We need a pocket toy for our own web shop and the marketplaces: a robot that turns into a dice box. It's for kids from six up, for car trips and café tables. As a robot it should stand and pose, with arms that lift and elbows that bend. As a game it lies on the table and you roll the die by hand without picking the toy up, so nobody can cheat. The die must never come out. No more than one roll in ten should end without a clear number. Plan on 100,000 a year.

Standing, keep it within 95 mm tall, 55 wide and 45 deep; as a game, 70 mm long at most. Under 40 g. No batteries, no tools, nothing for the buyer to put together, and no move of the changeover should need more than 20 N. It should stand on a 5 degree slope with both arms straight out in front. It travels in a padded mailer, so the front has to take a 50 N push, and the toy a 0.9 m drop on a hard floor. Floppy joints and snapped limbs are what people send back and photograph for reviews: the joints should still hold a pose after a thousand moves. The lab will test to ASTM F963, so anything a child can grip gets a 67 N pull and a 0.45 N m twist.

We have a tool room, moulding, painting, plating, pad printing and an assembly line. Outside we can call on the usual toy suppliers: die casters, spring makers, headers and turners, stampers, sewing, electronics, print and packaging.

**Design reasoning**

**What the brief asks of a small toy**

Three things set the size: 70 mm long as a game, 45 mm deep, and a die that can be read. The hard loads come from the lab. They are 67 N on any grip and 0.45 N m of twist, which is about 10 N sideways at a fist 43 mm below its shoulder. The toy's own weight is tiny: at 40 g, 0.4 N. The joints therefore need friction for feel and wear, hardly for load.

**Rolling a die without lifting the toy**

Shaking is the simplest way, but the toy must stay on the table. A press-to-pop dome works lying down, but the cover that keeps the die in then has to move. A thumb wheel in the back would face the table. I choose a turning dish under a fixed clear dome, driven by a small spinner in front of the dome and twirled between finger and thumb.

The die is a 5 mm cube. Rolling over an edge it needs its rounded diagonal, 5 × 1.414 − 0.33 = 6.7 mm, and there is 7.2 mm between the dish's rim and the dome, or 6.8 when the dish floats forward. Six ribs, 2 mm high, carry the die round; three clear deflectors in the dome tumble it. Higher ribs would hold it back in a gentle twirl.

**Getting from robot to game**

The robot stands 85 mm tall: 9.2 of foot, 18 of open leg, 40.8 of torso, which holds the 37 mm drum, and 17 of head. Flipping the head forward leaves the shoulders as the top, at 81.4 mm, so the legs must give at least 11.4 mm more. Folded up behind the back, the 12.1 mm deep shins would make the toy 37.6 + 12.1 = 49.7 mm deep, over the 45. So the legs slide straight up into the torso by 18 mm, behind the drum's floor. That gives 81.4 − 18 = 63.4 mm.

The arms are 8.7 mm wide. Beside the drum, two of them would make 37 + 17.4 = 54.4 mm before any gap or splay. They hang behind the drum instead, beside the torso, and the toy is 48 mm wide over the fists. The price is that an arm must be spread about 30 degrees before it can swing past the drum.

**A spinner that cannot be pulled out**

Spinner and dish are pressed on one 2 mm steel shaft, whose head sits in the spinner's hub. Behind the torso's spine an E-clip holds the shaft. A 67 N pull goes through head and clip, not through a press fit or the dome. The 1.5 mm groove sees 67 / 1.77 = 38 MPa, and the clip bears on about 6.7 mm² of plastic at 10 MPa. A push goes through the rounded tail into a blind seat in the back shell. The shaft floats 0.4 mm, and the dish keeps 0.6 mm from the floor.

The spinner is a round knob, 7 mm across and 5 mm long, with ten flutes for grip. A slim bar with a ball at each end would give more leverage, but 67 N on one ball would put 67 × 2.5 / 2.06 = 81 MPa on the bar, about twice what ABS stands. Beside the shaft's head the knob is at least 4.9 mm wide and 4.3 thick, so the same pull on its edge, 1.6 mm farther out, gives 67 × 1.6 / 15.1 = 7 MPa. It is no wider than the flare round the dish's post, where the die has to stop. Seen from straight above, it hides none of a die that lies flat.

The dome stands on six ledges and snaps in with four hooks. It is polycarbonate, because it must be clear and take knocks in the mailer. Each hook bends 0.4 mm over 3.8 mm. Taken as a rigidly rooted beam, that is 1.5 × 1.1 × 0.4 / 3.8² = 4.6 % strain, which is high even for one assembly. The skirt gives a little, but this needs trying on first mouldings; if the hooks craze, they must be thinner.

**Joints that stay stiff**

Head, upper arms and elbows turn on 1.6 mm steel rivets. Arms lift 50 degrees sideways, and elbows bend 90. A rivet rolled over at its end would clamp the thin cheeks, and the stiffness would depend on the press. Mine are driven in until the head stops, and a knurl under the head locks them. Friction comes from a land only 1.6 mm long and 0.09 mm under the rivet. It is held to ±0.035, so every land is 0.055 to 0.125 tight on a nominal rivet. At worst that stretches the bore by 0.125 / 1.51 = 8 %, well past ABS's yield, so the fit must be eased unless trials show that the eyes don't crack. I estimate 55 N mm when new and half that once the plastic has relaxed. An arm of about 2.5 g asks 0.025 N × 20 mm = 0.5 N mm.

Pivot stubs caught in the torso's seam would save the neck rivet, but the head turns 8 mm in front of that seam. So it sits between two ears of the front shell, which also stop it at both ends.

Each arm swings on a 5.4 mm peg with a headed end, caught between the shells in a seat and a saddle. The screws draw the split seat 0.09 mm tight on it. With ±0.04 on each, that can fall to 0.01, so the bands must be narrowed or the fit tightened. A twist of 0.45 N m bends the cored peg with 450 / 15.3 = 29 MPa, where ABS yields at about 42. A 67 N pull along the arm acts 6.1 mm from the peg's root: 67 × 6.1 / 15.3 = 27 MPa. But the 0.6 mm fillet at the root raises both about 1.6 times, past the yield, so the root must be made stronger. The elbow's tongue, 3.8 by 6.4 mm, sees about 20 MPa of shear when twisted, against a yield of about 24. Its own 0.5 mm fillet raises that by about a third, past the yield, so this root must be made stronger too.

**Legs that click and stay in**

A sprung tongue on each leg's cover drops into a notch in the spine at each end of the travel. It lets go at about 3.5 N, so two carry 7 N against the toy's 0.3. The legs are guided over 20 mm. A lug about 1.5 by 6.5 mm behind the torso's lip stops each leg from coming out: 67 / 9.8 = 7 MPa. The lip, 1.6 mm thick, bends with about 67 × 1 / 2.8 = 24 MPa.

The feet are 22.7 mm from front to back and reach 20 mm to each side, for the slope. Their heels end level with the back, so the game lies flat.

**Making 100,000 a year**

Nineteen pieces are injection moulded, all in ABS but the dome. Limbs are hollow for mass and even cooling, with most walls between 1.1 and 1.7 mm; outer faces mostly have one degree of draft, and cores 0.6 to 1. Shoulder blocks and upper arms are symmetrical, so one moulding serves both sides. Forearms, legs and covers come in pairs. The front shell takes in drum, ears and spine; two slides form the drum's back and the ears' holes, and a third sinks the dimple under the crotch. Dish, spinner and head get a bright chrome finish.

Shaft and rivets are cold headed in C10C steel; the shaft's groove is then turned. Four PET labels are die cut. Bought parts are one DIN 6799 clip, three 2 × 8 tapping screws and two 2 × 5. There are no cables.

**Order of assembly**

1. Build the game on the shaft's head: spinner, dome, die, then the dish with its label. Each press ends on a stop.
2. Snap the game into the front shell and push on the clip.
3. Fit the eyes and label to the head, and rivet it between the ears.
4. Lay in the finished arms and legs, put on the back shell and drive three screws from behind.

Those three screws also open the toy for a look at a return.

**Check against the brief**

- Standing size: met, 85 × 48 × 38 mm against 95 × 55 × 45, the depth taken over the shaft's head with its float.
- Game length: met, 63.4 mm.
- Mass: met on estimate. The budget is 28 g and the pieces may add up to 32; to be weighed.
- No batteries, tools or building by the buyer: met.
- Die kept in: to be tested, since it rests on the dome's four hooks.
- One roll in ten without a number: to be tested. I expect about six in a hundred to leave the die cocked. Whether small fingers twirl the knob fast enough has to be tried too.
- Changeover under 20 N: to be tested. Pushed in line a leg needs a few newtons; pushed under the toe it binds, perhaps up to 15.
- Slope of 5 degrees, arms forward: to be tested; I estimate 8.
- 50 N on the front: to be tested. If only two ledges carry the dome they see 50 / (2 × 1.2) = 21 MPa; the crown and the shaft's seat need a trial.
- 0.9 m drop: to be tested.
- A thousand moves: to be tested. Stiffness will differ between copies and ease with wear and in a hot car; if joints sag, their fits must change.
- 67 N pull: met by these sums on legs pulled along their slide and on the spinner's knob pulled straight out; legs pulled sideways are to be tested, and so is the shaft, which bends when the knob is pulled sideways or by its edge. Along the arms it isn't shown: the peg yields at its fillet, and the shells round it are not in these sums, so that is to be tested once the root is stronger, as are the dome on its hooks, the head and the glued eyes. Missed across the fist, 42 mm below the peg, where 67 × 42 / 15.3 = 184 MPa would break the peg.
- 0.45 N m twist: not shown at peg and elbow tongue, whose roots must be reworked first; the spinner turns freely. To be tested on head, legs, shells and the forearms' forks.

The miss is the price of slim arms, but a snapped stump can cut a child, so it may not stay. Before release the shoulder must let the arm snap off whole, and back on by hand, before peg or elbow breaks. The lab's twist brings about 10 N to the fist, and the peg reaches its 42 MPa at 42 × 15.3 / 42 = 15 N there, but at the fillet already at 15 / 1.6 = 9 N. So with the root made stronger, a catch has to be worked out that lets go between the twist and the peg's yield. It has to be tried, and the lab should see it and the knob before the tools are cut. The model doesn't have the catch yet: its arms still hang on the captive pegs.

design.py (build123d, millimetres) builds the pieces and their assembly, and ends with product, the parts list, where each made piece names the folder of its shop programs. Its other words: bodies: what moves as one, the first standing still; joins: how the copies of a body hold; joints: a tree, each at 0 in the pose drawn; after: joints that move first; holds_by: the pair that keeps a setting, or hand, or load; lifted: off the floor for this move; stops: copies that meet at the end of a range; followers: pushed along until they touch; order: each copy with the way it comes from, and how far; show: about six seconds of the product at work; limbs: a latch, tab or flap that bends as part of its piece; yearly: how many are made in a year; spec: the ratings, loads, sizes and flows of such a product; tools: tool points with their payload; tolerances: datums, sizes and fits that matter, by piece. Part 1 of 2:

FILE: design.py
"""Dice box robot: a hand-worked toy that changes between a robot and a dice game."""

from functools import cache
from math import cos, radians, sin, sqrt, tan

from build123d import *


# ---- All mouldings
HEIGHT = 85
WALL = 1.3
DRAFT = 1
PIN_DRAFT = 0.6  # cores of holes, soles and slots
PLAY = 0.15  # a side, between mouldings that slide
EDGE_R, RIM_R = 0.6, 0.4
LEAD_IN = 0.3
LABEL_T, LABEL_R = 0.1, 0.8
ROOT_R = 0.4  # inside corners
SIDES = (1, -1)  # the robot's left is +x

# ---- Shaft with its E-clip, drive rivets and thread-forming screws 2
SHAFT_D, KNURL_H, TAIL_R = 2, 0.075, 0.9  # wire, height of a knurl's crests, rounded tail
PRESS = 0.02  # a hole that takes a knurl is this much under the wire
PRESS_D, RUNNING_D = SHAFT_D - PRESS, SHAFT_D + 0.2
CLIP_BORE, CLIP_D, CLIP_T = 1.5, 4, 0.4  # DIN 6799
CLIP_GROOVE_W = CLIP_T + 0.05
RIVET_D, RIVET_HEAD_D, RIVET_HEAD_H, RIVET_KNURL_L = 1.6, 2.6, 0.7, 1.5
RIVET_HOLE, RIVET_LEAD_IN, RIVET_POINT = RIVET_D - PRESS, 0.2, 0.4  # in the fork; both cheeks bear on the full shank
# An eye is tight on its rivet over a short land: about 55 N mm when new and half that once the ABS has relaxed; an arm's weight asks 0.5
LAND_D, LAND_L, SLIP_D = RIVET_D - 0.09, 1.6, RIVET_D + 0.06
LAND_BAND, PEG_BAND = 0.035, 0.04  # plus or minus, on the diameters whose grip holds a pose
SCREW_D, SCREW_HEAD_D, SCREW_HEAD_H = 2, 3.8, 1.66
TORSO_SCREW_L, LEG_SCREW_L = 8, 5
PILOT_D, CLEAR_D, BOSS_D = 1.6, 2.2, 4.2
SINK_D, SINK_DEPTH, PAD_D = 4.2, 1.8, 6.6

# ---- Torso: the seam between the shells is y = 0
FOOT_H, LEG_TRAVEL = 9.2, 18
TORSO_HALF, TORSO_BOTTOM, TORSO_TOP = 12.8, FOOT_H + LEG_TRAVEL, 68
TORSO_FRONT, TORSO_BACK, TORSO_R, BACK_BEVEL = -13.5, 8.5, 1, 0.35
CHEST_HALF, FLANK_TOP = 10.4, 64
CHEST_FOOT, COLLARBONE, BLEND_R = 60, 9.9, 0.7  # the chest narrows upward from the drum
FLOOR_BACK = -7  # the drum's floor, along which the legs slide
FLOOR_FRONT = FLOOR_BACK - WALL
YOKE_HALF, YOKE_TOP, YOKE_FRONT, YOKE_R = 10.8, 80.3, -3.6, 2
YOKE_WALL, HIP_WALL = 1.1, 1.7
CROTCH_HALF, CROTCH_BOTTOM, CROTCH_PROUD, CROTCH_BEVEL = 2.8, 18.5, 0.7, 1
DIMPLE_D, DIMPLE_DEPTH, DIMPLE_Y = 1.8, 0.4, -9.5
REST_W, REST_X = 2.5, 13.5  # rib on each flank that a hanging arm lies against
SPINE_TOP, SPINE_BACK, SPINE_SLOT, SPINE_CORE_D = 61.5, 3, 2.2, 2.7  # rib between the legs
SPINE_SLOTS = ((28, 32.2), (36.8, 45.3), (50.7, SPINE_TOP - WALL))
HIP_POCKET = [(3.9, 28.7), (11.2, 28.7), (11.2, 33.6), (7.6, 31.3), (3.9, 30.3)]
CHEST_POCKET = [(4, 66.6), (8.9, 66.6), (8.9, 64), (4, 65.5)]
SADDLE_X, SADDLE_W, SADDLE_BOTTOM, PEG_SEAT_L = 3, 1.5, 71.9, 2.3  # inner and outer bearings of the shoulder pegs
YOKE_SCREWS, HIP_SCREW = [(-5.2, 69.2), (5.2, 69.2)], (0, 34.5)
SCREW_SEAT = TORSO_BACK - SINK_DEPTH
BOSS_END = SCREW_SEAT - 1.2
PILOT_END = SCREW_SEAT - TORSO_SCREW_L - 0.7
NEST_DEPTH = 1  # the yoke's bosses nest in the back shell

# ---- Drum, dome, dish and spinner
DRUM_Z, DRUM_D, DRUM_FRONT, DRUM_BACK = 48, 37, -16, -7.6
NOTCHES, NOTCH_W, NOTCH_DEPTH = 24, 0.9, 0.5
DOME_D, DOME_SHOULDER, DOME_CROWN, DOME_R = 33, -21.4, -22.3, 2.4
DOME_WALL, CROWN_WALL, DOME_SEAT = 1.2, 1.4, -12.4
WELL_D = DOME_D + 0.2
LEDGES, LEDGE_W = 6, 1  # ribs that the dome stands on
GATE_ROOM_W, GATE_ROOM = 3.2, 0.25  # a groove in each side of the well clears the dome's gate
HOOK_ANGLES, HOOK_W, HOOK_SET_BACK = (30, 150, 210, 330), 3.6, 0.1  # the dome's snap hooks, from the top
CATCH_Y, CATCH_PLAY, BARB_H, HOOK_TIP = FLOOR_FRONT - 0.5, 0.2, 0.5, FLOOR_BACK - 0.3  # a hook bends 0.4 on its way in
DEFLECTORS, DEFLECTOR_W, DEFLECTOR_CREST, DEFLECTOR_H = 3, 1.8, 0.3, 0.8  # clear ribs in the dome that tumble the die
COLLAR_D, COLLAR_BORE, COLLAR_FRONT, COLLAR_BACK = 7, 4.8, -22.9, -20.4
DISH_D, DISH_RIM_D, DISH_FLAT_D = 29.6, 26.4, 24
DISH_FLOOR, DISH_RIM, DISH_WALL = -10.2, -13, 1.1  # 7.2 clear over the rim, where the die needs 6.8 to roll over
POST_D, FLARE_D, FLARE_H = 5, 7, 1
TRIP_RIBS, TRIP_W, TRIP_H = 6, 0.9, 2  # higher ribs would hold the die back in a gentle twirl
END_PLAY, ROTOR_GAP, DISH_GRIP = 0.4, 0.6, 5  # the shaft floats between its seat and its clip, and nothing else rubs
POST_TOP = COLLAR_BACK + END_PLAY + ROTOR_GAP
SLEEVE_D, SLEEVE_BACK, SLEEVE_CORE_D = 4.2, -4, 2.5
TAIL_SEAT, TAIL_BOSS, CLIP_Y = TORSO_BACK - 1.2, 4.4, SPINE_BACK + END_PLAY
HUB_D, HUB_FRONT, HUB_BACK, HUB_DIMPLE_D, HUB_DIMPLE = FLARE_D, -29, -24, 4.2, 0.7  # a round knob; the die stops at the flare, so none of it is hidden
STEM_D, STEM_SHOULDER_D = 4.2, 5.4
HUB_PARTING, FLUTES, FLUTE_D, FLUTE_DEPTH = -26.5, 10, 1.2, 0.4
SHAFT_HEAD_D, SHAFT_HEAD_H, SHAFT_SEAT = 3.8, 0.8, HUB_FRONT + HUB_DIMPLE  # the shaft's head is the button in the hub
SHAFT_L = TAIL_SEAT - SHAFT_SEAT
DIE, DIE_R, PIP_D, PIP_DEPTH, PIP_PITCH = 5, 0.4, 1, 0.35, 1.35
DIE_Y, DIE_ANGLE = DISH_RIM - DIE / 2 - 0.3, 16
DISH_LABEL_D, DISH_LABEL_HOLE = 23.6, 7.4

# ---- Head
FACE_W, FACE_Y, HEAD_BACK, CHIN_Z = 19, -13.5, YOKE_FRONT - 0.2, 76.5
CROWN_R, CHIN_R, FACE_BEVEL = 1.4, 0.7, 0.2
HEAD_WALL = 1.2
HEAD_PARTING = CHIN_Z + CHIN_R
GOGGLE_W, GOGGLE_H, GOGGLE_R, GOGGLE_DEPTH = 7.7, 6.3, 1.5, 1.5
EYE_PITCH, EYE_Z = 9, (CHIN_Z + HEIGHT) / 2
EYE_D, EYE_H, EYE_RIM = 5, 2.1, 0.7
EYE_PEG_D, EYE_PEG_L = 2, 1.2
JAW_HALF, JAW_FRONT, JAW_BACK, JAW_BOTTOM = 6.3, -11.2, -5.3, 70
JAW_CHEEK, JAW_WALL, JAW_BEVEL = 1.4, 1.4, 2.3
MOUTH_BARS, MOUTH_PROUD = [(9.3, 1.6, 74.4), (11.9, 1.2, 72.1)], 0.8  # length, height, level
NECK_Y, NECK_Z = -8, 74.2
EAR_R, EAR_IN, EAR_OUT = CHIN_Z - NECK_Z, 6.6, 7.9  # the ears' faces at the rivet
JAW_PAD_W, JAW_PAD_R, JAW_PAD_X = 5, 2, EAR_IN - PLAY  # pads on the jaw, between the ears
HEAD_LABEL = (16, 9)
FLIP = 90

# ---- Arms: x outward and z up, from the shoulder rivet or from the elbow rivet
SHOULDER_X, SHOULDER_Z, UPPER_ARM_L = 17, 76.5, 17
HANG, SPREAD, FOLD = 4, 50, 90  # the arms stand a little out from the flanks
# The toy standard's 0.45 N m on an arm bends its peg with 30 MPa, and is borne by seat and saddle, 7 apart
PEG_Z, PEG_D, PEG_ROOT_R, PEG_CORE_D = 75.2, 5.4, 0.6, 1.7
PEG_NECK_D, PEG_HEAD_D, PEG_HEAD_H, PEG_END_PLAY = 4, 5.2, 1.3, 0.1
PEG_SEAT_D, SADDLE_D = PEG_D - 0.09, PEG_NECK_D + 0.1  # the screws draw the split seat tight, which holds the swing
PEG_COLLAR_D, PEG_COLLAR_T = 6.8, 0.5
PEG_HEAD_X = SADDLE_X - SADDLE_W / 2 - PEG_END_PLAY
BLOCK_HALF, BLOCK_Z, BLOCK_T, BLOCK_R = 2.7, (-7.2, 3.9), 1.9, 2
BLOCK_NECK, WEB_W, WEB_BOTTOM = (-1.6, 1.2), 3.8, -5.8
KNUCKLE_R, KNUCKLE_ROOM = 2.7, BLOCK_HALF + 0.1
BLOCK_FACE = YOKE_HALF + PEG_END_PLAY + BLOCK_T - SHOULDER_X
ARM_IN, ARM_OUT, ARM_TOP, ARM_BOTTOM, ARM_HALF = -4, 4.7, 4.7, -13, 5.1
ARM_BEVEL, CAP_HALF, CAP_FROM, CAP_IN, CAP_OUT = 1.8, 4.1, 2, -2.8, 3.2
ARM_STEP_W, ARM_STEP_H = 1.2, 2  # where the outer panel ends above the elbow
ARM_RIB_BASE, ARM_RIB_CREST = 1.7, 0.9
ARM_RIBS, ARM_RIB_PITCH, ARM_RIB_H, ARM_RIB_TOP, ARM_RIB_END = 6, 1.8, 0.5, -2.5, 2.5
RECESS_L, RECESS_W, RECESS_R, RECESS_Y = 4.3, 2.9, 0.9, 4.5
ARM_FLOOR, ARM_ROOM, ARM_POCKETS, ARM_WEB = 3.2, (-6, 3.1), (-11, -7.2), 1.2  # the web backs the elbow's tongue
SPREAD_STOP = (BLOCK_FACE + ARM_TOP * sin(radians(SPREAD))) / cos(radians(SPREAD))  # where the arm's top wall ends
TONGUE_HALF, TONGUE_R, TONGUE_ROOT_R = 1.9, 3.2, 0.5  # twisted with 0.45 N m it bears 20 MPa of shear
SLOT_HALF = TONGUE_HALF + 0.1
FORK_IN, FORK_OUT, FORK_R = -3.5, 3.6, 3.6
HEEL, HEEL_BACK = UPPER_ARM_L + ARM_BOTTOM, 4.7
FOREARM_PARTING = 1.4
FOREARM_IN = REST_X - SHOULDER_X
FIST_IN, FIST_OUT, FIST_Z = -3.9, 3.7, -26
# Sections of forearm and fist: level, inner face, outer face, half depth, outer bevel
FOREARM = [(0, FORK_IN, FORK_OUT, FORK_R, 0.5), (-5.3, FOREARM_IN, 3.6, HEEL, 1), (-9, FOREARM_IN, 3.8, 4.5, 1.3), (-14, FOREARM_IN, 3.8, 4.5, 1.3),
           (-20, -3.1, 2.8, 3.3, 1), (-23.5, FIST_IN, FIST_OUT, 4.3, 1.2), (-28, FIST_IN, FIST_OUT, 4.3, 1.2), (-31, -3, 2.3, 3.7, 0.7)]
FOREARM_HOLLOW = [(2.5, -5), (3, -9), (3, -14), (1.9, -19.5), (1.9, -20.5), (2.6, -24), (2.6, -29)]
FOREARM_FLOOR = 1.7
RIDGE_Y, RIDGE_W, RIDGE_X, RIDGE_Z = 1.5, 1.9, (3.8, 4.5), (-1.8, -16.5)
TEETH, TOOTH_PITCH, TOOTH_W, TOOTH_H = 6, 1.6, 0.9, 0.6
FINGERS, FINGER_PITCH, FINGER_GROOVE = 4, 1.7, 0.45
THUMB = [(3, -20.6), (5.1, -23), (5.1, -26.6), (3.4, -27.8)]
THUMB_X = (-3, 1.8)
NECK_RIVET_L, SHOULDER_RIVET_L, ELBOW_RIVET_L = (fork + RIVET_POINT - RIVET_LEAD_IN for fork in (2 * EAR_OUT, 2 * RECESS_Y, FORK_OUT - FORK_IN))

# ---- Legs, drawn out; y ranges are front, back
LEG_IN = 3
LEG_SEAM, LEG_WALL, FOOT_WALL = LEG_IN + WALL, 1.2, 1.1
FOOT_Y, FOOT_OUT, FOOT_KNEE, FOOT_LOW = (-14.2, TORSO_BACK), 20, 12.5, 5.6
FOOT_KNEE_R, FOOT_LOW_R, FOOT_EDGE_R = 2, 1, 0.5
FOOT_RIBS, FOOT_RIB_PITCH, FOOT_RIB_W, FOOT_RIB_H, FOOT_RIB_Y = 7, 1.8, 1, 0.3, -0.8
SHIN_Y, SHIN_OUT, SHIN_TOP, SHIN_BEVEL = (FLOOR_BACK + 0.2, 5.3), 11.3, 19, 1.2
SHIN_LEAD, SHIN_LEAD_L = 0.8, 2  # leads the shin into the torso, where it may arrive 0.5 off centre
THIGH_Y, THIGH_OUT = (-4.8, 3.3), 10.3
SLIDER_Y, SLIDER_Z = (SHIN_Y[0], TORSO_BACK - WALL - 0.2), (TORSO_BOTTOM + HIP_WALL, 44.3)
GUIDE_Z, HORN_OUT = (TORSO_BOTTOM + 0.2, 47.6), 8.6  # a skirt below the slider and a horn above it guide the leg over 20
LEG_MID = sum(SHIN_Y) / 2
LEG_SCREW_AT, LEG_SCREW_SEAT = (LEG_MID, 14), LEG_IN + SINK_DEPTH
LEG_BOSS_END = LEG_SCREW_SEAT + 1
LIP_T, LIP_H = 1.2, 1.4
# With the leg's side play taken up, its click climbs 0.5 and lets go at about 3.5 N
CLICK_Z, CLICK_ROOT, CLICK_END, CLICK_W, CLICK_SLOT, CLICK_H, CLICK_TIP = 41.2, 29.9, 42.6, 4, 1, 0.9, 0.3
FOOT_LABEL = [(3.4, 0.7), (18.7, 0.7), (18.7, 5.3), (12.2, 8.3), (3.4, 8.3)]


# ---- Sketching aids

def front(y):
    """Sketch plane seen from the front: u is x, v is z, and its normal points forward."""
    return Plane.XZ.offset(-y)


def flank(x):
    """Sketch plane seen from the side: u is y, v is z, and its normal is +x."""
    return Plane.YZ.offset(x)


def lean(depth, angle=DRAFT):
    return depth * tan(radians(angle))


def both_sides(half):
    """A whole outline from its right half."""
    return half + [(-u, *rest) for u, *rest in reversed(half)]


def outline(points, radius=0):
    """A polygon of (u, v) or (u, v, corner radius)."""
    area = sum(a[0] * b[1] - a[1] * b[0] for a, b in zip(points, points[1:] + points[:1]))
    points = points if area > 0 else points[::-1]
    with BuildSketch() as sketch:
        Polygon(*[p[:2] for p in points], align=None)
        for u, v, *own in points:
            if r := (own[0] if own else radius):
                fillet(sketch.vertices().sort_by_distance((u, v, 0))[0], r)
    return sketch.sketch


def oblong(us, vs, radius=0):
    return outline([(us[0], vs[0]), (us[1], vs[0]), (us[1], vs[1]), (us[0], vs[1])], radius)


def discs(d, *spots):
    with BuildSketch() as sketch:
        with Locations(*spots):
            Circle(d / 2)
    return sketch.sketch


def drafted(sketch, plane, depth, angle=DRAFT, end_radius=0):
    """The sketch drawn out from the plane (backward if depth is negative), narrowing by the draft."""
    with BuildPart() as prism:
        extrude(sketch, amount=abs(depth), dir=(0, 0, 1))
        if angle:
            draft([f for f in prism.faces() if abs(f.normal_at().Z) < 0.5], Plane.XY, angle)
        if end_radius:
            fillet(prism.faces().sort_by(Axis.Z)[-1].edges(), end_radius)
    return plane * (prism.part if depth > 0 else prism.part.mirror(Plane.XY))


def straight(sketch, plane, depth):
    return drafted(sketch, plane, depth, 0)


def turned(profile, plane):
    """A body of revolution about the plane's normal, from (radius, height) points."""
    with BuildPart() as body:
        revolve(Plane.XZ * outline(profile), Axis.Z)
    return plane * body.part


def hole(d, plane, depth, angle=0, lead_in=LEAD_IN):
    """A cored hole with its lead-in, from the plane inward; a drafted one has its size at half depth."""
    r, taper = d / 2, lean(depth / 2, angle)
    return turned([(0, 0.1), (r + taper + lead_in + 0.1, 0.1), (r + taper, -lead_in), (r - taper, -depth), (0, -depth)], plane)


def rivet_hole(plane, depth):
    """In a fork's cheek: it takes the rivet's knurl, and its face stops the head."""
    return hole(RIVET_HOLE, plane, depth, lead_in=RIVET_LEAD_IN)


def tight_eye(plane, depth, land):
    """Half the bore of a hinge's eye, from the plane inward: a slip fit, then the land that grips the rivet."""
    slip, tight = SLIP_D / 2, LAND_D / 2
    return turned([(0, 0.1), (slip + LEAD_IN + 0.1, 0.1), (slip, -LEAD_IN), (slip, land + 0.2 - depth), (tight, land - depth), (tight, -depth), (0, -depth)], plane)


def round_drum(piece, angles, z=DRUM_Z):
    return [piece.rotate(Axis((0, 0, z), (0, 1, 0)), angle) for angle in angles]


def drum_plane(z=DRUM_Z):
    """For bodies turned about the spinner's axis: their height is y."""
    return Plane((0, 0, z), x_dir=(1, 0, 0), z_dir=(0, 1, 0))


# ---- Torso

def torso_outline(upper=((TORSO_HALF, TORSO_TOP, TORSO_R), (YOKE_HALF, TORSO_TOP), (YOKE_HALF, YOKE_TOP, YOKE_R))):
    """Crotch and hips, and the corners above them."""
    return outline(both_sides([(CROTCH_HALF, CROTCH_BOTTOM, EDGE_R), (CROTCH_HALF, TORSO_BOTTOM), (TORSO_HALF, TORSO_BOTTOM, TORSO_R), *upper]))


def yoke_room():
    return oblong((WALL - YOKE_HALF, YOKE_HALF - WALL), (TORSO_TOP - 2 * WALL, YOKE_TOP - WALL), YOKE_R - WALL)


def crotch_room():
    return oblong((WALL - CROTCH_HALF, CROTCH_HALF - WALL), (CROTCH_BOTTOM + WALL + 0.3, TORSO_BOTTOM + WALL + 1))


def peg_seats():
    """Half of each lies in each shell; it runs on past the peg's head."""
    depth = YOKE_HALF - PEG_HEAD_X + PEG_HEAD_H + 0.4
    return [hole(PEG_SEAT_D, Plane((s * YOKE_HALF, 0, PEG_Z), z_dir=(s, 0, 0)), depth) for s in SIDES]


def seat_pads(y):
    """They thicken the yoke's flanks round the pegs, from the seam to the wall at y."""
    inner = YOKE_HALF - PEG_SEAT_L - lean(abs(y), PIN_DRAFT)
    return [drafted(oblong((s * inner, s * (YOKE_HALF - 1)), (SADDLE_BOTTOM, YOKE_TOP - WALL / 2)), front(y), y, PIN_DRAFT) for s in SIDES]


def saddles(y, bottom):
    """Ribs from the seam to the wall at y; each bears a peg's neck and holds its head."""
    levels, half = (bottom, YOKE_TOP - WALL / 2), SADDLE_W / 2 + lean(abs(y), PIN_DRAFT)
    bore = straight(discs(SADDLE_D, (0, PEG_Z)), flank(-YOKE_HALF), 2 * YOKE_HALF)
    return [drafted(oblong((s * SADDLE_X - half, s * SADDLE_X + half), levels), front(y), y, PIN_DRAFT) - bore for s in SIDES]


def hook_windows():
    """Through the drum's floor and under its wall, where the dome's barbs catch."""
    inner, outer = DOME_D / 2 - DOME_WALL - BARB_H - 0.1, DOME_D / 2 + BARB_H + 0.1
    with BuildSketch() as window:
        with Locations((0, DRUM_Z)):
            Circle(outer)
        add(oblong((-HOOK_W / 2 - PLAY, HOOK_W / 2 + PLAY), (DRUM_Z + inner, DRUM_Z + outer + 1)), mode=Mode.INTERSECT)
    return round_drum(straight(window.sketch, front(FLOOR_BACK + ROOT_R), FLOOR_BACK + ROOT_R - CATCH_Y), HOOK_ANGLES)


@cache
def leg_ways():
    """The room of the front shell: two ways for the legs, open at the bottom, with the spine between them."""
    half = [(CROTCH_HALF, SPINE_TOP), (CROTCH_HALF, TORSO_BOTTOM - 1), (TORSO_HALF - WALL, TORSO_BOTTOM - 1), (TORSO_HALF - WALL, FLANK_TOP - WALL),
            (CHEST_HALF - WALL, FLANK_TOP - WALL), (CHEST_HALF - WALL, TORSO_TOP - WALL)]
    return drafted(outline(both_sides(half)), front(0), -FLOOR_BACK, PIN_DRAFT, ROOT_R)


def click_profile(x, z):
    """The ridge on a leg cover's tongue, and its notch in the spine; flanks at 45 degrees let go both ways."""
    tip, base = CLICK_TIP, CLICK_TIP + CLICK_H
    return [(x - CLICK_H, z - tip), (x, z - base), (x + 0.2, z - base), (x + 0.2, z + base), (x, z + base), (x - CLICK_H, z + tip)]


@cache
def make_front_shell():
    r, bore = DRUM_D / 2, WELL_D / 2
    with BuildPart() as shell:
        # Yoke, trunk, hips with chest, and crotch, each to its own depth
        add(drafted(torso_outline(), front(0), -YOKE_FRONT))
        add(drafted(torso_outline([(TORSO_HALF, FLANK_TOP)]), front(0), -FLOOR_FRONT))
        chest = both_sides([(TORSO_HALF, TORSO_BOTTOM, TORSO_R), (TORSO_HALF, CHEST_FOOT), (COLLARBONE, TORSO_TOP, TORSO_R)])
        add(drafted(outline(chest), front(0), -TORSO_FRONT, DRAFT, BLEND_R))
        add(drafted(outline(both_sides([(CROTCH_HALF, CROTCH_BOTTOM, EDGE_R), (CROTCH_HALF, TORSO_BOTTOM + WALL)])), front(0), -TORSO_FRONT))
        half = CROTCH_HALF - lean(-TORSO_FRONT)
        cap = [(TORSO_FRONT, CROTCH_BOTTOM + lean(-TORSO_FRONT)), (TORSO_FRONT - CROTCH_PROUD, CROTCH_BOTTOM + CROTCH_BEVEL), (TORSO_FRONT - CROTCH_PROUD, DRUM_Z - bore), (TORSO_FRONT, DRUM_Z - bore)]
        add(straight(outline(cap), flank(-half), 2 * half))

        # Drum with its well and notched rim
        add(turned([(0, FLOOR_BACK), (CHEST_HALF, FLOOR_BACK), (r + lean(DRUM_BACK - DRUM_FRONT), DRUM_BACK), (r, DRUM_FRONT, RIM_R), (0, DRUM_FRONT)], drum_plane()))
        well = [(0, DRUM_FRONT), (bore + LEAD_IN, DRUM_FRONT), (bore, DRUM_FRONT + LEAD_IN), (bore, DOME_SEAT), (bore - lean(FLOOR_FRONT - DOME_SEAT), FLOOR_FRONT, ROOT_R), (0, FLOOR_FRONT)]
        add(turned(well, drum_plane()), mode=Mode.SUBTRACT)
        notch = straight(outline([(-NOTCH_W, DRUM_FRONT - NOTCH_DEPTH), (NOTCH_W, DRUM_FRONT - NOTCH_DEPTH), (0, DRUM_FRONT + NOTCH_DEPTH)]), Plane.XY.offset(DRUM_Z + bore - 1), r - bore + 2)
        add(round_drum(notch, [(k + 0.5) * 360 / NOTCHES for k in range(NOTCHES)]), mode=Mode.SUBTRACT)
        gate_room = oblong((-bore - GATE_ROOM, bore + GATE_ROOM), (DRUM_Z - GATE_ROOM_W / 2, DRUM_Z + GATE_ROOM_W / 2))
        add(drafted(gate_room, front(DRUM_FRONT), DRUM_FRONT - DOME_SEAT - 0.5, PIN_DRAFT), mode=Mode.SUBTRACT)
        ledge = drafted(oblong((-LEDGE_W / 2 - 0.1, LEDGE_W / 2 + 0.1), (DRUM_Z + bore - DOME_WALL - 0.1, DRUM_Z + bore + 0.5)), front(FLOOR_FRONT), FLOOR_FRONT - DOME_SEAT)
        add(round_drum(ledge, [k * 360 / LEDGES for k in range(LEDGES)]))

        # Ears for the neck rivet; their tops and fronts are the head's two stops
        root = lean(YOKE_FRONT - NECK_Y)
        for s in SIDES:
            ear = drafted(oblong((s * (EAR_IN - root), s * (EAR_OUT + root)), (TORSO_TOP - 1, CHIN_Z)), front(YOKE_FRONT), YOKE_FRONT - NECK_Y + EAR_R)
            add(ear.fillet(EAR_R + 0.2, [ear.edges().filter_by(Axis.X).group_by(Axis.Y)[0].sort_by(Axis.Z)[-1]]))
            add(rivet_hole(Plane((s * EAR_OUT, NECK_Y, NECK_Z), z_dir=(s, 0, 0)), 2), mode=Mode.SUBTRACT)
            ramp = outline([(s * (EAR_IN - LEAD_IN), CHIN_Z - 2 * LEAD_IN), (s * (EAR_IN - LEAD_IN), CHIN_Z + LEAD_IN), (s * (EAR_IN + 2 * LEAD_IN), CHIN_Z + LEAD_IN)])
            add(drafted(ramp, front(NECK_Y - EAR_R), -2 * EAR_R, PIN_DRAFT), mode=Mode.SUBTRACT)  # leads the jaw in

        # Rooms, and cores that keep the walls even
        add(leg_ways(), mode=Mode.SUBTRACT)
        shoulders = oblong((WALL - TORSO_HALF, TORSO_HALF - WALL), (SPINE_TOP + 1, TORSO_TOP - WALL))
        add([drafted(room, front(0), -YOKE_FRONT - YOKE_WALL, PIN_DRAFT) for room in (shoulders, yoke_room())], mode=Mode.SUBTRACT)
        add(drafted(crotch_room(), front(0), -TORSO_FRONT - WALL + CROTCH_PROUD, DRAFT, ROOT_R), mode=Mode.SUBTRACT)
        for s in SIDES:
            for pocket in (HIP_POCKET, CHEST_POCKET):
                add(drafted(outline([(s * x, z) for x, z in pocket], ROOT_R), front(FLOOR_BACK + ROOT_R), FLOOR_BACK + ROOT_R - TORSO_FRONT - WALL), mode=Mode.SUBTRACT)
        add(seat_pads(YOKE_FRONT + YOKE_WALL / 2))
        add(peg_seats() + hook_windows(), mode=Mode.SUBTRACT)
        add(saddles(YOKE_FRONT + YOKE_WALL / 2, YOKE_SCREWS[0][1]))

        # Spine with the shaft's sleeve and a click notch for each end of the legs' travel
        add(drafted(oblong((-CROTCH_HALF, CROTCH_HALF), (SPINE_SLOTS[0][1] - 1, SPINE_TOP)), front(0), -SPINE_BACK, PIN_DRAFT))
        for levels in SPINE_SLOTS:
            add(drafted(oblong((-SPINE_SLOT / 2, SPINE_SLOT / 2), levels, EDGE_R), front(SPINE_BACK), SPINE_BACK - FLOOR_BACK), mode=Mode.SUBTRACT)
        for s in SIDES:
            for z in (CLICK_Z, CLICK_Z + LEG_TRAVEL):
                groove = outline([(s * u, v) for u, v in click_profile(LEG_IN, z)])
                add(drafted(groove, front(SPINE_BACK), SPINE_BACK - LEG_MID + CLICK_W / 2 + 0.5, PIN_DRAFT), mode=Mode.SUBTRACT)
        add(hole(RUNNING_D, Plane((0, FLOOR_FRONT, DRUM_Z), z_dir=(0, -1, 0)), SLEEVE_BACK - FLOOR_FRONT, PIN_DRAFT), mode=Mode.SUBTRACT)
        add(drafted(discs(SLEEVE_CORE_D, (0, DRUM_Z)), front(SPINE_BACK), SPINE_BACK - SLEEVE_BACK, PIN_DRAFT), mode=Mode.SUBTRACT)

        # Screw bosses
        foot = YOKE_FRONT + 0.5
        add([drafted(discs(BOSS_D + 2 * lean(BOSS_END - foot), at), front(foot), foot - BOSS_END) for at in YOKE_SCREWS])
        add(straight(discs(BOSS_D, HIP_SCREW), front(SPINE_BACK), SPINE_BACK - BOSS_END))
        for x, z in (*YOKE_SCREWS, HIP_SCREW):
            add(hole(PILOT_D, Plane((x, BOSS_END, z), z_dir=(0, 1, 0)), BOSS_END - PILOT_END, PIN_DRAFT), mode=Mode.SUBTRACT)
        add(drafted(discs(SPINE_CORE_D, HIP_SCREW), front(FLOOR_FRONT), FLOOR_FRONT - PILOT_END + 1), mode=Mode.SUBTRACT)

        # Dimple under the crotch
        add(straight(discs(DIMPLE_D, (0, DIMPLE_Y)), Plane.XY.offset(CROTCH_BOTTOM), lean(-DIMPLE_Y) + DIMPLE_DEPTH), mode=Mode.SUBTRACT)
    return shell.part


@cache
def leg_mouths():
    """Notches in the back shell's bottom wall; the lip behind them stops the legs from coming out."""
    return [drafted(oblong((s * CROTCH_HALF, s * (TORSO_HALF - WALL)), (TORSO_BOTTOM - 1, TORSO_BOTTOM + 2 * WALL)), front(0), -SHIN_Y[1] - PLAY, PIN_DRAFT) for s in SIDES]


@cache
def make_back_shell():
    inner = TORSO_BACK - WALL
    with BuildPart() as shell:
        add(drafted(torso_outline(), front(0), -TORSO_BACK))
        chamfer(shell.faces().sort_by(Axis.Y)[-1].edges(), BACK_BEVEL)
        add(drafted(oblong((-REST_X, REST_X), (DRUM_Z - REST_W / 2, DRUM_Z + REST_W / 2), EDGE_R), front(0), 0.5 - TORSO_BACK, PIN_DRAFT))

        # Rooms
        add(drafted(oblong((WALL - TORSO_HALF, TORSO_HALF - WALL), (TORSO_BOTTOM + HIP_WALL - 0.1, TORSO_TOP - WALL)), front(0), -inner, PIN_DRAFT, ROOT_R), mode=Mode.SUBTRACT)
        add([drafted(room, front(0), -inner, DRAFT, ROOT_R) for room in (yoke_room(), crotch_room())], mode=Mode.SUBTRACT)
        add(seat_pads(inner + WALL / 2))
        add(leg_mouths() + peg_seats(), mode=Mode.SUBTRACT)
        add(saddles(inner + WALL / 2, SADDLE_BOTTOM))

        # Pads for the sunk screws, the upper two with nests for the bosses
        add(straight(discs(PAD_D, *YOKE_SCREWS), front(inner), inner - BOSS_END + NEST_DEPTH))
        add(straight(discs(PAD_D, HIP_SCREW), front(inner), inner - BOSS_END))
        for x, z in YOKE_SCREWS:
            add(hole(BOSS_D + 2 * PLAY, Plane((x, BOSS_END - NEST_DEPTH, z), z_dir=(0, -1, 0)), NEST_DEPTH), mode=Mode.SUBTRACT)
        add(straight(discs(SINK_D, *YOKE_SCREWS, HIP_SCREW), front(TORSO_BACK), SINK_DEPTH), mode=Mode.SUBTRACT)
        add(straight(discs(CLEAR_D, *YOKE_SCREWS, HIP_SCREW), front(TORSO_BACK), TORSO_BACK), mode=Mode.SUBTRACT)

        # Blind seat for the tail of the shaft
        add(drafted(discs(SLEEVE_D, (0, DRUM_Z)), front(inner), inner - TAIL_BOSS))
        add(hole(RUNNING_D, Plane((0, TAIL_BOSS, DRUM_Z), z_dir=(0, -1, 0)), TAIL_SEAT - TAIL_BOSS), mode=Mode.SUBTRACT)
    return shell.part


# ---- The game: dome, dish and spinner lie about the y axis

def dome_section(inset=0, crown_inset=0):
    """Half the section of the dome's outside, or of its room."""
    r = DOME_D / 2 - inset
    top = r - lean(DOME_SEAT - DOME_SHOULDER)
    with BuildSketch() as section:
        with BuildLine():
            Polyline((0, DOME_CROWN + crown_inset), (0, DOME_SEAT), (r, DOME_SEAT), (top, DOME_SHOULDER + inset))
            TangentArc((0, DOME_CROWN + crown_inset), (top, DOME_SHOULDER + inset), tangent=(1, 0))
        make_face()
        fillet(section.vertices().sort_by_distance((top, DOME_SHOULDER + inset, 0))[0], DOME_R - inset)
    return section.sketch


def hook_side(tip=HOOK_TIP):
    """A snap hook as seen from outside, down to the level tip."""
    half = HOOK_W / 2
    narrow = half - lean(tip - DOME_SEAT, 2)
    return straight(outline(both_sides([(half, DOME_SEAT), (narrow, tip)])), Plane.XY, DOME_D)


@cache
def make_dome():
    inner, outer, catch = DOME_D / 2 - DOME_WALL, DOME_D / 2 - HOOK_SET_BACK, CATCH_Y + CATCH_PLAY
    with BuildPart() as dome:
        revolve(dome_section(), Axis.Y)
        revolve(dome_section(DOME_WALL, CROWN_WALL), Axis.Y, mode=Mode.SUBTRACT)
        add(turned([(0, COLLAR_BACK), (COLLAR_D / 2, COLLAR_BACK, 0.3), (COLLAR_D / 2, COLLAR_FRONT, RIM_R), (0, COLLAR_FRONT)], drum_plane(0)))
        add(hole(COLLAR_BORE, front(COLLAR_FRONT), COLLAR_BACK - COLLAR_FRONT), mode=Mode.SUBTRACT)

        # Hooks under the skirt, each with a ramp and a flat barb
        neck = outer + lean(catch - DOME_SEAT, PIN_DRAFT)
        hook = [(inner, DOME_SEAT), (outer, DOME_SEAT), (neck, catch), (neck + BARB_H, catch), (neck + BARB_H, catch + 0.3), (outer - 0.1, HOOK_TIP), (inner + lean(HOOK_TIP - DOME_SEAT, PIN_DRAFT), HOOK_TIP)]
        add(round_drum(turned(hook, drum_plane(0)) & hook_side(), HOOK_ANGLES, 0))

        # Deflectors from the crown to just over the dish's rim
        end, roof = DISH_RIM - END_PLAY - ROTOR_GAP, DOME_SHOULDER + DOME_WALL + 0.2
        rib = both_sides([(DEFLECTOR_W / 2, inner + 0.1), (DEFLECTOR_CREST / 2, inner - DEFLECTOR_H)])
        add(round_drum(drafted(outline(rib), front(roof - 0.5), roof - 0.5 - end, PIN_DRAFT), [k * 360 / DEFLECTORS for k in range(DEFLECTORS)], 0))
    return dome.part


@cache
def make_dish():
    back, under, post = FLOOR_FRONT - ROTOR_GAP, DISH_FLOOR + DISH_WALL, POST_D / 2
    with BuildPart() as dish:
        face = [(0, POST_TOP), (post, POST_TOP), (post + lean(DISH_FLOOR - POST_TOP), DISH_FLOOR - FLARE_H), (FLARE_D / 2, DISH_FLOOR - FLARE_H, EDGE_R), (FLARE_D / 2, DISH_FLOOR),
                (DISH_FLAT_D / 2, DISH_FLOOR, 0.3), (DISH_RIM_D / 2, DISH_RIM, EDGE_R), (DISH_D / 2, DISH_RIM, RIM_R)]
        rear = [(DISH_D / 2, DISH_RIM + DISH_WALL), (DISH_RIM_D / 2 + 0.7, DISH_RIM + DISH_WALL), (DISH_FLAT_D / 2 + 0.7, under, 1), (post, under), (post, back), (0, back)]
        add(turned(face + rear, drum_plane(0)))
        # Ribs on the wall part the six fields and trip the die
        rib = [(DISH_FLOOR + 0.1, DISH_FLAT_D / 2 - 0.1), (DISH_FLOOR - TRIP_H, DISH_FLAT_D / 2 + 0.2), (DISH_FLOOR - TRIP_H, DISH_RIM_D / 2), (DISH_FLOOR + 0.1, DISH_FLAT_D / 2 + 0.3)]
        add(round_drum(straight(outline(rib), flank(-TRIP_W / 2), TRIP_W), [(k + 0.5) * 360 / TRIP_RIBS for k in range(TRIP_RIBS)], 0))
        # The bore grips the end of the shaft's knurl; the post is pressed home against the spinner's stem
        add(hole(SHAFT_D + 0.4, Plane((0, back, 0), z_dir=(0, 1, 0)), back - POST_TOP - DISH_GRIP, DRAFT), mode=Mode.SUBTRACT)
        add(hole(PRESS_D, front(POST_TOP), back - POST_TOP), mode=Mode.SUBTRACT)
    return dish.part


@cache
def make_spinner():
    r, shoulder = HUB_D / 2, COLLAR_FRONT - ROTOR_GAP
    with BuildPart() as spinner:
        hub = [(0, HUB_FRONT), (r - 0.05, HUB_FRONT, RIM_R), (r, HUB_PARTING), (r - 0.05, HUB_BACK, 0.2),
               (STEM_SHOULDER_D / 2, HUB_BACK), (STEM_SHOULDER_D / 2, shoulder), (STEM_D / 2 + lean(POST_TOP - shoulder, PIN_DRAFT), shoulder), (STEM_D / 2, POST_TOP), (0, POST_TOP)]
        add(turned(hub, drum_plane(0)))
        # Flutes for finger and thumb, narrowest at the parting
        waist = FLUTE_D / 2
        flute = [(0, HUB_FRONT - 0.1), (waist + 0.05, HUB_FRONT - 0.1), (waist, HUB_PARTING), (waist + 0.05, HUB_BACK + 0.1), (0, HUB_BACK + 0.1)]
        add(round_drum(turned(flute, drum_plane(r + waist - FLUTE_DEPTH)), [k * 360 / FLUTES for k in range(FLUTES)], 0), mode=Mode.SUBTRACT)
        add(drafted(discs(HUB_DIMPLE_D, (0, 0)), front(HUB_FRONT), -HUB_DIMPLE, 5), mode=Mode.SUBTRACT)
        # Only the thick hub grips the knurl; the thin stem clears its crests
        add(hole(PRESS_D, front(SHAFT_SEAT), POST_TOP - SHAFT_SEAT), mode=Mode.SUBTRACT)
        add(drafted(discs(SHAFT_D + 4 * KNURL_H, (0, 0)), front(POST_TOP), POST_TOP - HUB_BACK, PIN_DRAFT), mode=Mode.SUBTRACT)
    return spinner.part


def shaft_profile():
    """As headed, before its groove is cut."""
    r, head = SHAFT_D / 2, SHAFT_HEAD_D / 2
    return [(0, SHAFT_HEAD_H), (head, SHAFT_HEAD_H, 0.5), (head, 0), (r, 0, 0.2), (r, -SHAFT_L, TAIL_R), (0, -SHAFT_L)]


def clip_groove():
    return SHAFT_SEAT - CLIP_Y - CLIP_GROOVE_W, SHAFT_SEAT - CLIP_Y


def make_shaft():
    """Points to -z from under its head; knurled for spinner and dish, grooved for the E-clip, and coasting on its rounded tail."""
    with BuildPart() as shaft:
        revolve(Plane.XZ * outline(shaft_profile()), Axis.Z)
        revolve(Plane.XZ * oblong((CLIP_BORE / 2, SHAFT_D), clip_groove()), Axis.Z, mode=Mode.SUBTRACT)
    return shaft.part


def pips(number):
    corners, p = [(1, 1), (-1, -1), (1, -1), (-1, 1), (1, 0), (-1, 0)], PIP_PITCH
    return [(u * p, v * p) for u, v in corners[:number // 2 * 2] + [(0, 0)] * (number % 2)]


@cache
def make_die():
    faces = {6: Plane.XZ, 1: Plane.XZ.reverse(), 3: Plane.XY, 4: Plane.XY.reverse(), 2: Plane.YZ, 5: Plane.YZ.reverse()}
    ball = (PIP_D ** 2 / 4 + PIP_DEPTH ** 2) / (2 * PIP_DEPTH)
    with BuildPart() as die:
        Box(DIE, DIE, DIE)
        fillet(die.edges(), DIE_R)
        for number, plane in faces.items():
            with Locations(plane.offset(DIE / 2 + ball - PIP_DEPTH)), Locations(*pips(number)):
                Sphere(ball, mode=Mode.SUBTRACT)
    return die.part


# ---- Head, about the product's origin

@cache
def make_head():
    half, level = FACE_W / 2, Plane.XY.offset(HEAD_PARTING)
    with BuildPart() as head:
        # Goggle block, with a jaw under it
        rise = HEIGHT - HEAD_PARTING
        add(straight(outline(both_sides([(half, CHIN_Z, CHIN_R - 0.05), (half, HEAD_PARTING), (half - lean(rise), HEIGHT, CROWN_R)])), front(HEAD_BACK), HEAD_BACK - FACE_Y))
        slant = [(HEAD_BACK, HEAD_PARTING), (HEAD_BACK + 1, HEAD_PARTING), (HEAD_BACK + 1, HEIGHT + 1), (HEAD_BACK - lean(rise + 1), HEIGHT + 1)]
        add(straight(outline(slant), flank(-FACE_W), 2 * FACE_W), mode=Mode.SUBTRACT)
        chamfer(head.faces().sort_by(Axis.Y)[0].edges(), FACE_BEVEL)
        add(drafted(oblong((-JAW_HALF, JAW_HALF), (JAW_FRONT, JAW_BACK)), Plane.XY.offset(CHIN_Z), JAW_BOTTOM - CHIN_Z))
        chamfer(head.faces().sort_by(Axis.Z)[0].edges().sort_by(Axis.Y)[-1], JAW_BEVEL)

        # Goggles, holes for the eyes, and the mouth
        for s in SIDES:
            x = s * EYE_PITCH / 2
            add(drafted(oblong((x - GOGGLE_W / 2, x + GOGGLE_W / 2), (EYE_Z - GOGGLE_H / 2, EYE_Z + GOGGLE_H / 2), GOGGLE_R), front(FACE_Y), -GOGGLE_DEPTH, 5), mode=Mode.SUBTRACT)
            add(hole(EYE_PEG_D + 0.2, Plane((x, FACE_Y + GOGGLE_DEPTH, EYE_Z), z_dir=(0, -1, 0)), EYE_PEG_L + 0.2), mode=Mode.SUBTRACT)
        for length, high, z in MOUTH_BARS:
            add(drafted(oblong((-length / 2, length / 2), (z - high / 2, z + high / 2)), front(JAW_FRONT + 0.2), MOUTH_PROUD + 0.2, 5))

        # Cored from below
        inside, roof, rear = JAW_HALF - JAW_CHEEK, HEIGHT - WALL, HEAD_BACK - HEAD_WALL
        add(drafted(oblong((-inside, inside), (JAW_FRONT + JAW_WALL, rear), EDGE_R), Plane.XY.offset(JAW_BOTTOM), roof - JAW_BOTTOM, PIN_DRAFT, ROOT_R), mode=Mode.SUBTRACT)
        for s in SIDES:
            add(drafted(oblong((s * EAR_IN, s * (half - HEAD_WALL)), (FACE_Y + GOGGLE_DEPTH + HEAD_WALL, rear), ROOT_R), Plane.XY.offset(CHIN_Z), roof - CHIN_Z, PIN_DRAFT), mode=Mode.SUBTRACT)

        # Pads between the ears; each cheek has half of the land that grips the neck rivet
        y0, y1, low = NECK_Y - JAW_PAD_W / 2, NECK_Y + JAW_PAD_W / 2, NECK_Z - JAW_PAD_W / 2
        pad = outline([(y0, low, JAW_PAD_R), (y1, low, JAW_PAD_R), (y1, CHIN_Z + 1), (y0, CHIN_Z + 1)])
        for s in SIDES:
            add(straight(pad, flank(s * JAW_PAD_X), -s * JAW_CHEEK / 2))
            add(tight_eye(Plane((s * JAW_PAD_X, NECK_Y, NECK_Z), z_dir=(s, 0, 0)), JAW_PAD_X, inside + LAND_L / 2), mode=Mode.SUBTRACT)
    return head.part


@cache
def make_eye():
    """A round stud that looks along +z from the floor of its goggle."""
    r, peg = EYE_D / 2, EYE_PEG_D / 2
    with BuildPart() as eye:
        with BuildSketch(Plane.XZ):
            with BuildLine():
                Polyline((0, EYE_H), (0, -EYE_PEG_L), (peg - 0.2, -EYE_PEG_L), (peg, 0.2 - EYE_PEG_L), (peg, 0), (r, 0), (r, EYE_RIM))
                TangentArc((0, EYE_H), (r, EYE_RIM), tangent=(1, 0))
            make_face()
        revolve(axis=Axis.Z)
    return eye.part


# ---- Arms

def peg_plane():
    """For bodies turned about the shoulder block's peg: their height is x."""
    return Plane((0, 0, PEG_Z - SHOULDER_Z), x_dir=(0, 1, 0), z_dir=(1, 0, 0))


def peg_core():
    start = PEG_HEAD_X - PEG_HEAD_H - SHOULDER_X
    return drafted(discs(PEG_CORE_D, (0, 0)), peg_plane().offset(start), BLOCK_FACE - BLOCK_T / 2 - start, PIN_DRAFT, 0.5)


@cache
def make_shoulder_block():
    """About the shoulder rivet; its headed peg turns between the shells."""
    root, (low, high) = BLOCK_FACE - BLOCK_T, BLOCK_NECK
    c, s = cos(radians(SPREAD)), sin(radians(SPREAD))
    with BuildPart() as block:
        add(straight(oblong((-BLOCK_HALF, BLOCK_HALF), BLOCK_Z, BLOCK_R), flank(root), BLOCK_T))
        add(straight(discs(2 * KNUCKLE_R, (0, 0)), front(BLOCK_HALF), 2 * BLOCK_HALF))

        # Neck with a web under it; the spread arm's top wall lands flat on its ramp
        neck = [(0, low), (0, high), ((SPREAD_STOP - high * s) / c, high), (BLOCK_FACE, (SPREAD_STOP - BLOCK_FACE * c) / s), (BLOCK_FACE, low)]
        add(straight(outline(neck), front(BLOCK_HALF), 2 * BLOCK_HALF))
        add(straight(outline([(0, 0), (BLOCK_FACE, 0), (BLOCK_FACE, WEB_BOTTOM), (0, 0.2 - KNUCKLE_R)]), front(WEB_W / 2), WEB_W))

        # Cored peg: collar, journal with a rounded root, neck for the saddle, and head
        collar, peg, neck, head = PEG_COLLAR_D / 2, PEG_D / 2, PEG_NECK_D / 2, PEG_HEAD_D / 2
        x0 = YOKE_HALF - PEG_SEAT_L - SHOULDER_X
        x1 = SADDLE_X + SADDLE_W / 2 + PEG_END_PLAY - SHOULDER_X
        x2 = PEG_HEAD_X - SHOULDER_X
        x3 = x2 - PEG_HEAD_H
        add(turned([(0, root + PEG_COLLAR_T), (collar, root + PEG_COLLAR_T), (collar, root), (peg, root, PEG_ROOT_R), (peg, x0), (head - 0.1, x1 + 0.5), (neck, x1),
                    (neck, x2, 0.1), (head, x2, 0.1), (head, x3, RIM_R), (0, x3)], peg_plane()))
        add(peg_core(), mode=Mode.SUBTRACT)
        for s in SIDES:
            add(tight_eye(Plane((0, s * BLOCK_HALF, 0), z_dir=(0, s, 0)), BLOCK_HALF, LAND_L / 2), mode=Mode.SUBTRACT)
    return block.part


def rivet_recess():
    with BuildSketch() as recess:
        with Locations(((RECESS_L - RECESS_W) / 2, 0)):
            RectangleRounded(RECESS_L, RECESS_W, RECESS_R)
    return recess.sketch

@cache
def make_upper_arm():
    """About the shoulder rivet; alike front and back, so that one moulding serves both sides."""
    with BuildPart() as arm:
        side = outline(both_sides([(ARM_HALF, ARM_BOTTOM, RIM_R), (ARM_HALF, CAP_FROM), (CAP_HALF, ARM_TOP, RIM_R)]))
        add([drafted(side, flank(0), x) for x in (ARM_IN, ARM_OUT)])
        for s in SIDES:
            bevel = [(ARM_OUT - ARM_BEVEL, s * ARM_HALF), (ARM_OUT + 1, s * (ARM_HALF - ARM_BEVEL - 1)), (ARM_OUT + 1, s * ARM_HALF)]
            add(straight(outline(bevel), Plane.XY.offset(ARM_BOTTOM), ARM_TOP - ARM_BOTTOM), mode=Mode.SUBTRACT)
        edge = [(ARM_IN, ARM_BOTTOM), (ARM_OUT - ARM_STEP_W, ARM_BOTTOM), (ARM_OUT, ARM_BOTTOM + ARM_STEP_H), (ARM_OUT, CAP_FROM - 1), (CAP_OUT, ARM_TOP), (CAP_IN, ARM_TOP), (ARM_IN, CAP_FROM + 1)]
        add(straight(outline(edge), front(ARM_HALF), 2 * ARM_HALF), mode=Mode.INTERSECT)

        # Ribs and the rivet's recess
        for s in SIDES:
            for k in range(ARM_RIBS):
                z, base, crest = ARM_RIB_TOP - k * ARM_RIB_PITCH, ARM_HALF - 0.2, ARM_HALF + ARM_RIB_H
                rib = outline([(s * y, z + w / 2) for y, w in ((base, -ARM_RIB_BASE), (crest, -ARM_RIB_CREST), (crest, ARM_RIB_CREST), (base, ARM_RIB_BASE))])
                add([drafted(rib, flank(0), x) for x in (ARM_IN + 0.3, ARM_RIB_END)])
            add(straight(rivet_recess(), front(s * RECESS_Y), -s * 2), mode=Mode.SUBTRACT)

        # Tongue for the elbow, rounded into the arm
        with BuildSketch(flank(0)):
            with Locations((0, -UPPER_ARM_L)):
                Circle(TONGUE_R)
                Rectangle(2 * TONGUE_R, HEEL + 0.2, align=(Align.CENTER, Align.MIN))
        extrude(amount=TONGUE_HALF, both=True)
        fillet([e for e in arm.edges().filter_by(Axis.Y) if abs(abs(e.center().X) - TONGUE_HALF) < 0.01 and abs(e.center().Z - ARM_BOTTOM) < 0.1], TONGUE_ROOT_R)
        for s in SIDES:
            add(tight_eye(Plane((s * TONGUE_HALF, 0, -UPPER_ARM_L), z_dir=(s, 0, 0)), TONGUE_HALF, LAND_L / 2), mode=Mode.SUBTRACT)

        # Hollow toward the body, with a lead-in for the knuckle; the end of the top wall stops the spread
        wide = KNUCKLE_ROOM + lean(KNUCKLE_R - ARM_IN, PIN_DRAFT)
        for room in (oblong((-wide, wide), ARM_ROOM), *(oblong((s * ARM_WEB / 2, s * wide), ARM_POCKETS) for s in SIDES)):
            add(drafted(room, flank(ARM_IN), ARM_FLOOR - ARM_IN, PIN_DRAFT, ROOT_R), mode=Mode.SUBTRACT)
        add(drafted(oblong((-wide, wide), (0, ARM_TOP + 1)), flank(ARM_IN), SPREAD_STOP - ARM_IN, PIN_DRAFT), mode=Mode.SUBTRACT)
        add(drafted(oblong((-wide - LEAD_IN, wide + LEAD_IN), (-KNUCKLE_R, KNUCKLE_R)), flank(ARM_IN), 1, 20), mode=Mode.SUBTRACT)
        for s in SIDES:
            add(rivet_hole(Plane((0, s * RECESS_Y, 0), z_dir=(0, s, 0)), RECESS_Y), mode=Mode.SUBTRACT)
    return arm.part


def forearm_section(z, inner, outer, half, bevel):
    p = FOREARM_PARTING
    rim, shoulder = half - lean(p - inner), half - lean(outer - p)
    edge = [(inner, rim - 0.5), (inner + 0.5, rim), (p, half), (outer - bevel, shoulder), (outer, shoulder - bevel)]
    return Plane.XY.offset(z) * outline(edge + [(x, -y) for x, y in reversed(edge)])


def fork_slot(top):
    """The elbow's slot, flared at its mouth to lead the tongue in and clear its root."""
    floor, flare, mouth = -TONGUE_R - 0.3, HEEL - 2 * TONGUE_ROOT_R, TONGUE_HALF + TONGUE_ROOT_R + 0.1
    half, back = SLOT_HALF + lean(top + TONGUE_R, PIN_DRAFT), TONGUE_R + 0.2
    slot = drafted(oblong((-half, half), (-2 * FORK_R, back + lean(top, PIN_DRAFT))), Plane.XY.offset(top), floor - top, PIN_DRAFT, ROOT_R)
    return slot + straight(outline(both_sides([(SLOT_HALF, flare), (mouth, HEEL), (mouth, top + 0.1)])), front(back), back + FORK_R)


@cache
def make_left_forearm():
    """About the elbow rivet."""
    p = FOREARM_PARTING
    with BuildPart() as arm:
        loft([forearm_section(*row) for row in [(HEEL, *FOREARM[0][1:])] + FOREARM], ruled=True)

        # The fork is round in front, and its square heel stops the arm straight
        with BuildSketch(Plane.YZ):
            Rectangle(2 * FORK_R, 2 * FORK_R, align=(Align.MAX, Align.MIN))
            Circle(FORK_R + 0.05, mode=Mode.SUBTRACT)
        extrude(amount=2 * FORK_OUT, both=True, mode=Mode.SUBTRACT)
        heel = outline([(0, HEEL), (HEEL_BACK, HEEL, EDGE_R), (HEEL_BACK, -TONGUE_R), (TONGUE_R, -2 * HEEL), (0, -2 * HEEL)])
        add([drafted(heel, flank(p), x - p) for x in (FORK_IN + EDGE_R, FORK_OUT - EDGE_R)])
        add(fork_slot(HEEL), mode=Mode.SUBTRACT)
        for x, s in ((FORK_OUT, 1), (FORK_IN, -1)):
            add(rivet_hole(Plane((x, 0, 0), z_dir=(s, 0, 0)), FORK_OUT), mode=Mode.SUBTRACT)

        # Two toothed ridges on the outside
        slope = (RIDGE_X[1] - RIDGE_X[0]) / (RIDGE_Z[1] - RIDGE_Z[0])
        crest = [(RIDGE_X[0] - 1, RIDGE_Z[0])]
        for k in range(TEETH):
            top = RIDGE_Z[0] - k * TOOTH_PITCH
            x = RIDGE_X[0] + slope * (top - RIDGE_Z[0])
            crest += [(x, top), (x + TOOTH_H, top - 0.15), (x + TOOTH_H, top - TOOTH_W), (x, top - TOOTH_W - 0.15)]
        crest += [(RIDGE_X[1], RIDGE_Z[1] + 2), (RIDGE_X[0] - 1, RIDGE_Z[1] - 3)]
        add([straight(outline(crest), front(s * RIDGE_Y + RIDGE_W / 2), RIDGE_W) for s in SIDES])

        # Thumb and fingers
        thumb = outline([(-y, z) for y, z in THUMB])
        add([drafted(thumb, flank(p), x - p) for x in THUMB_X])
        (z0, _, x0, *_), (z1, _, x1, *_) = FOREARM[-2:]
        way = Vector(x1 - x0, 0, z1 - z0).normalized()
        for k in range(FINGERS - 1):
            y = (k - (FINGERS - 2) / 2) * FINGER_PITCH
            vee = outline([(-2 * FINGER_GROOVE, FINGER_GROOVE), (2 * FINGER_GROOVE, FINGER_GROOVE), (0, -FINGER_GROOVE)])
            add(straight(vee, Plane(Vector(x0, y, z0) - way, x_dir=(0, 1, 0), z_dir=way), 6), mode=Mode.SUBTRACT)

        # Hollow toward the body
        add(drafted(outline(both_sides(FOREARM_HOLLOW)), flank(FIST_IN), FOREARM_FLOOR - FIST_IN, DRAFT, ROOT_R), mode=Mode.SUBTRACT)
    return arm.part


def mirrored(piece):
    with BuildPart() as other:
        add(piece.mirror(Plane.YZ))
    return other.part


def make_right_forearm():
    return mirrored(make_left_forearm())


# ---- Legs, about the product's origin

def sole(x):
    """The sole's draft lifts its inner edge, so that the toy stands on the outer ones."""
    return lean(FOOT_OUT - x, PIN_DRAFT)


def foot_room():
    return (FOOT_Y[0] + FOOT_WALL, FOOT_Y[1] - FOOT_WALL), (sole(LEG_SEAM) + FOOT_WALL, FOOT_H - FOOT_WALL - 0.1)


def leg_block(ys, zs, x, bevel):
    """A length of the leg, from its seam out to x, with its upright edges bevelled."""
    block = drafted(oblong(ys, zs), flank(LEG_SEAM), x - LEG_SEAM)
    return block.chamfer(bevel, None, block.edges().filter_by(Axis.Z).group_by(Axis.X)[-1])
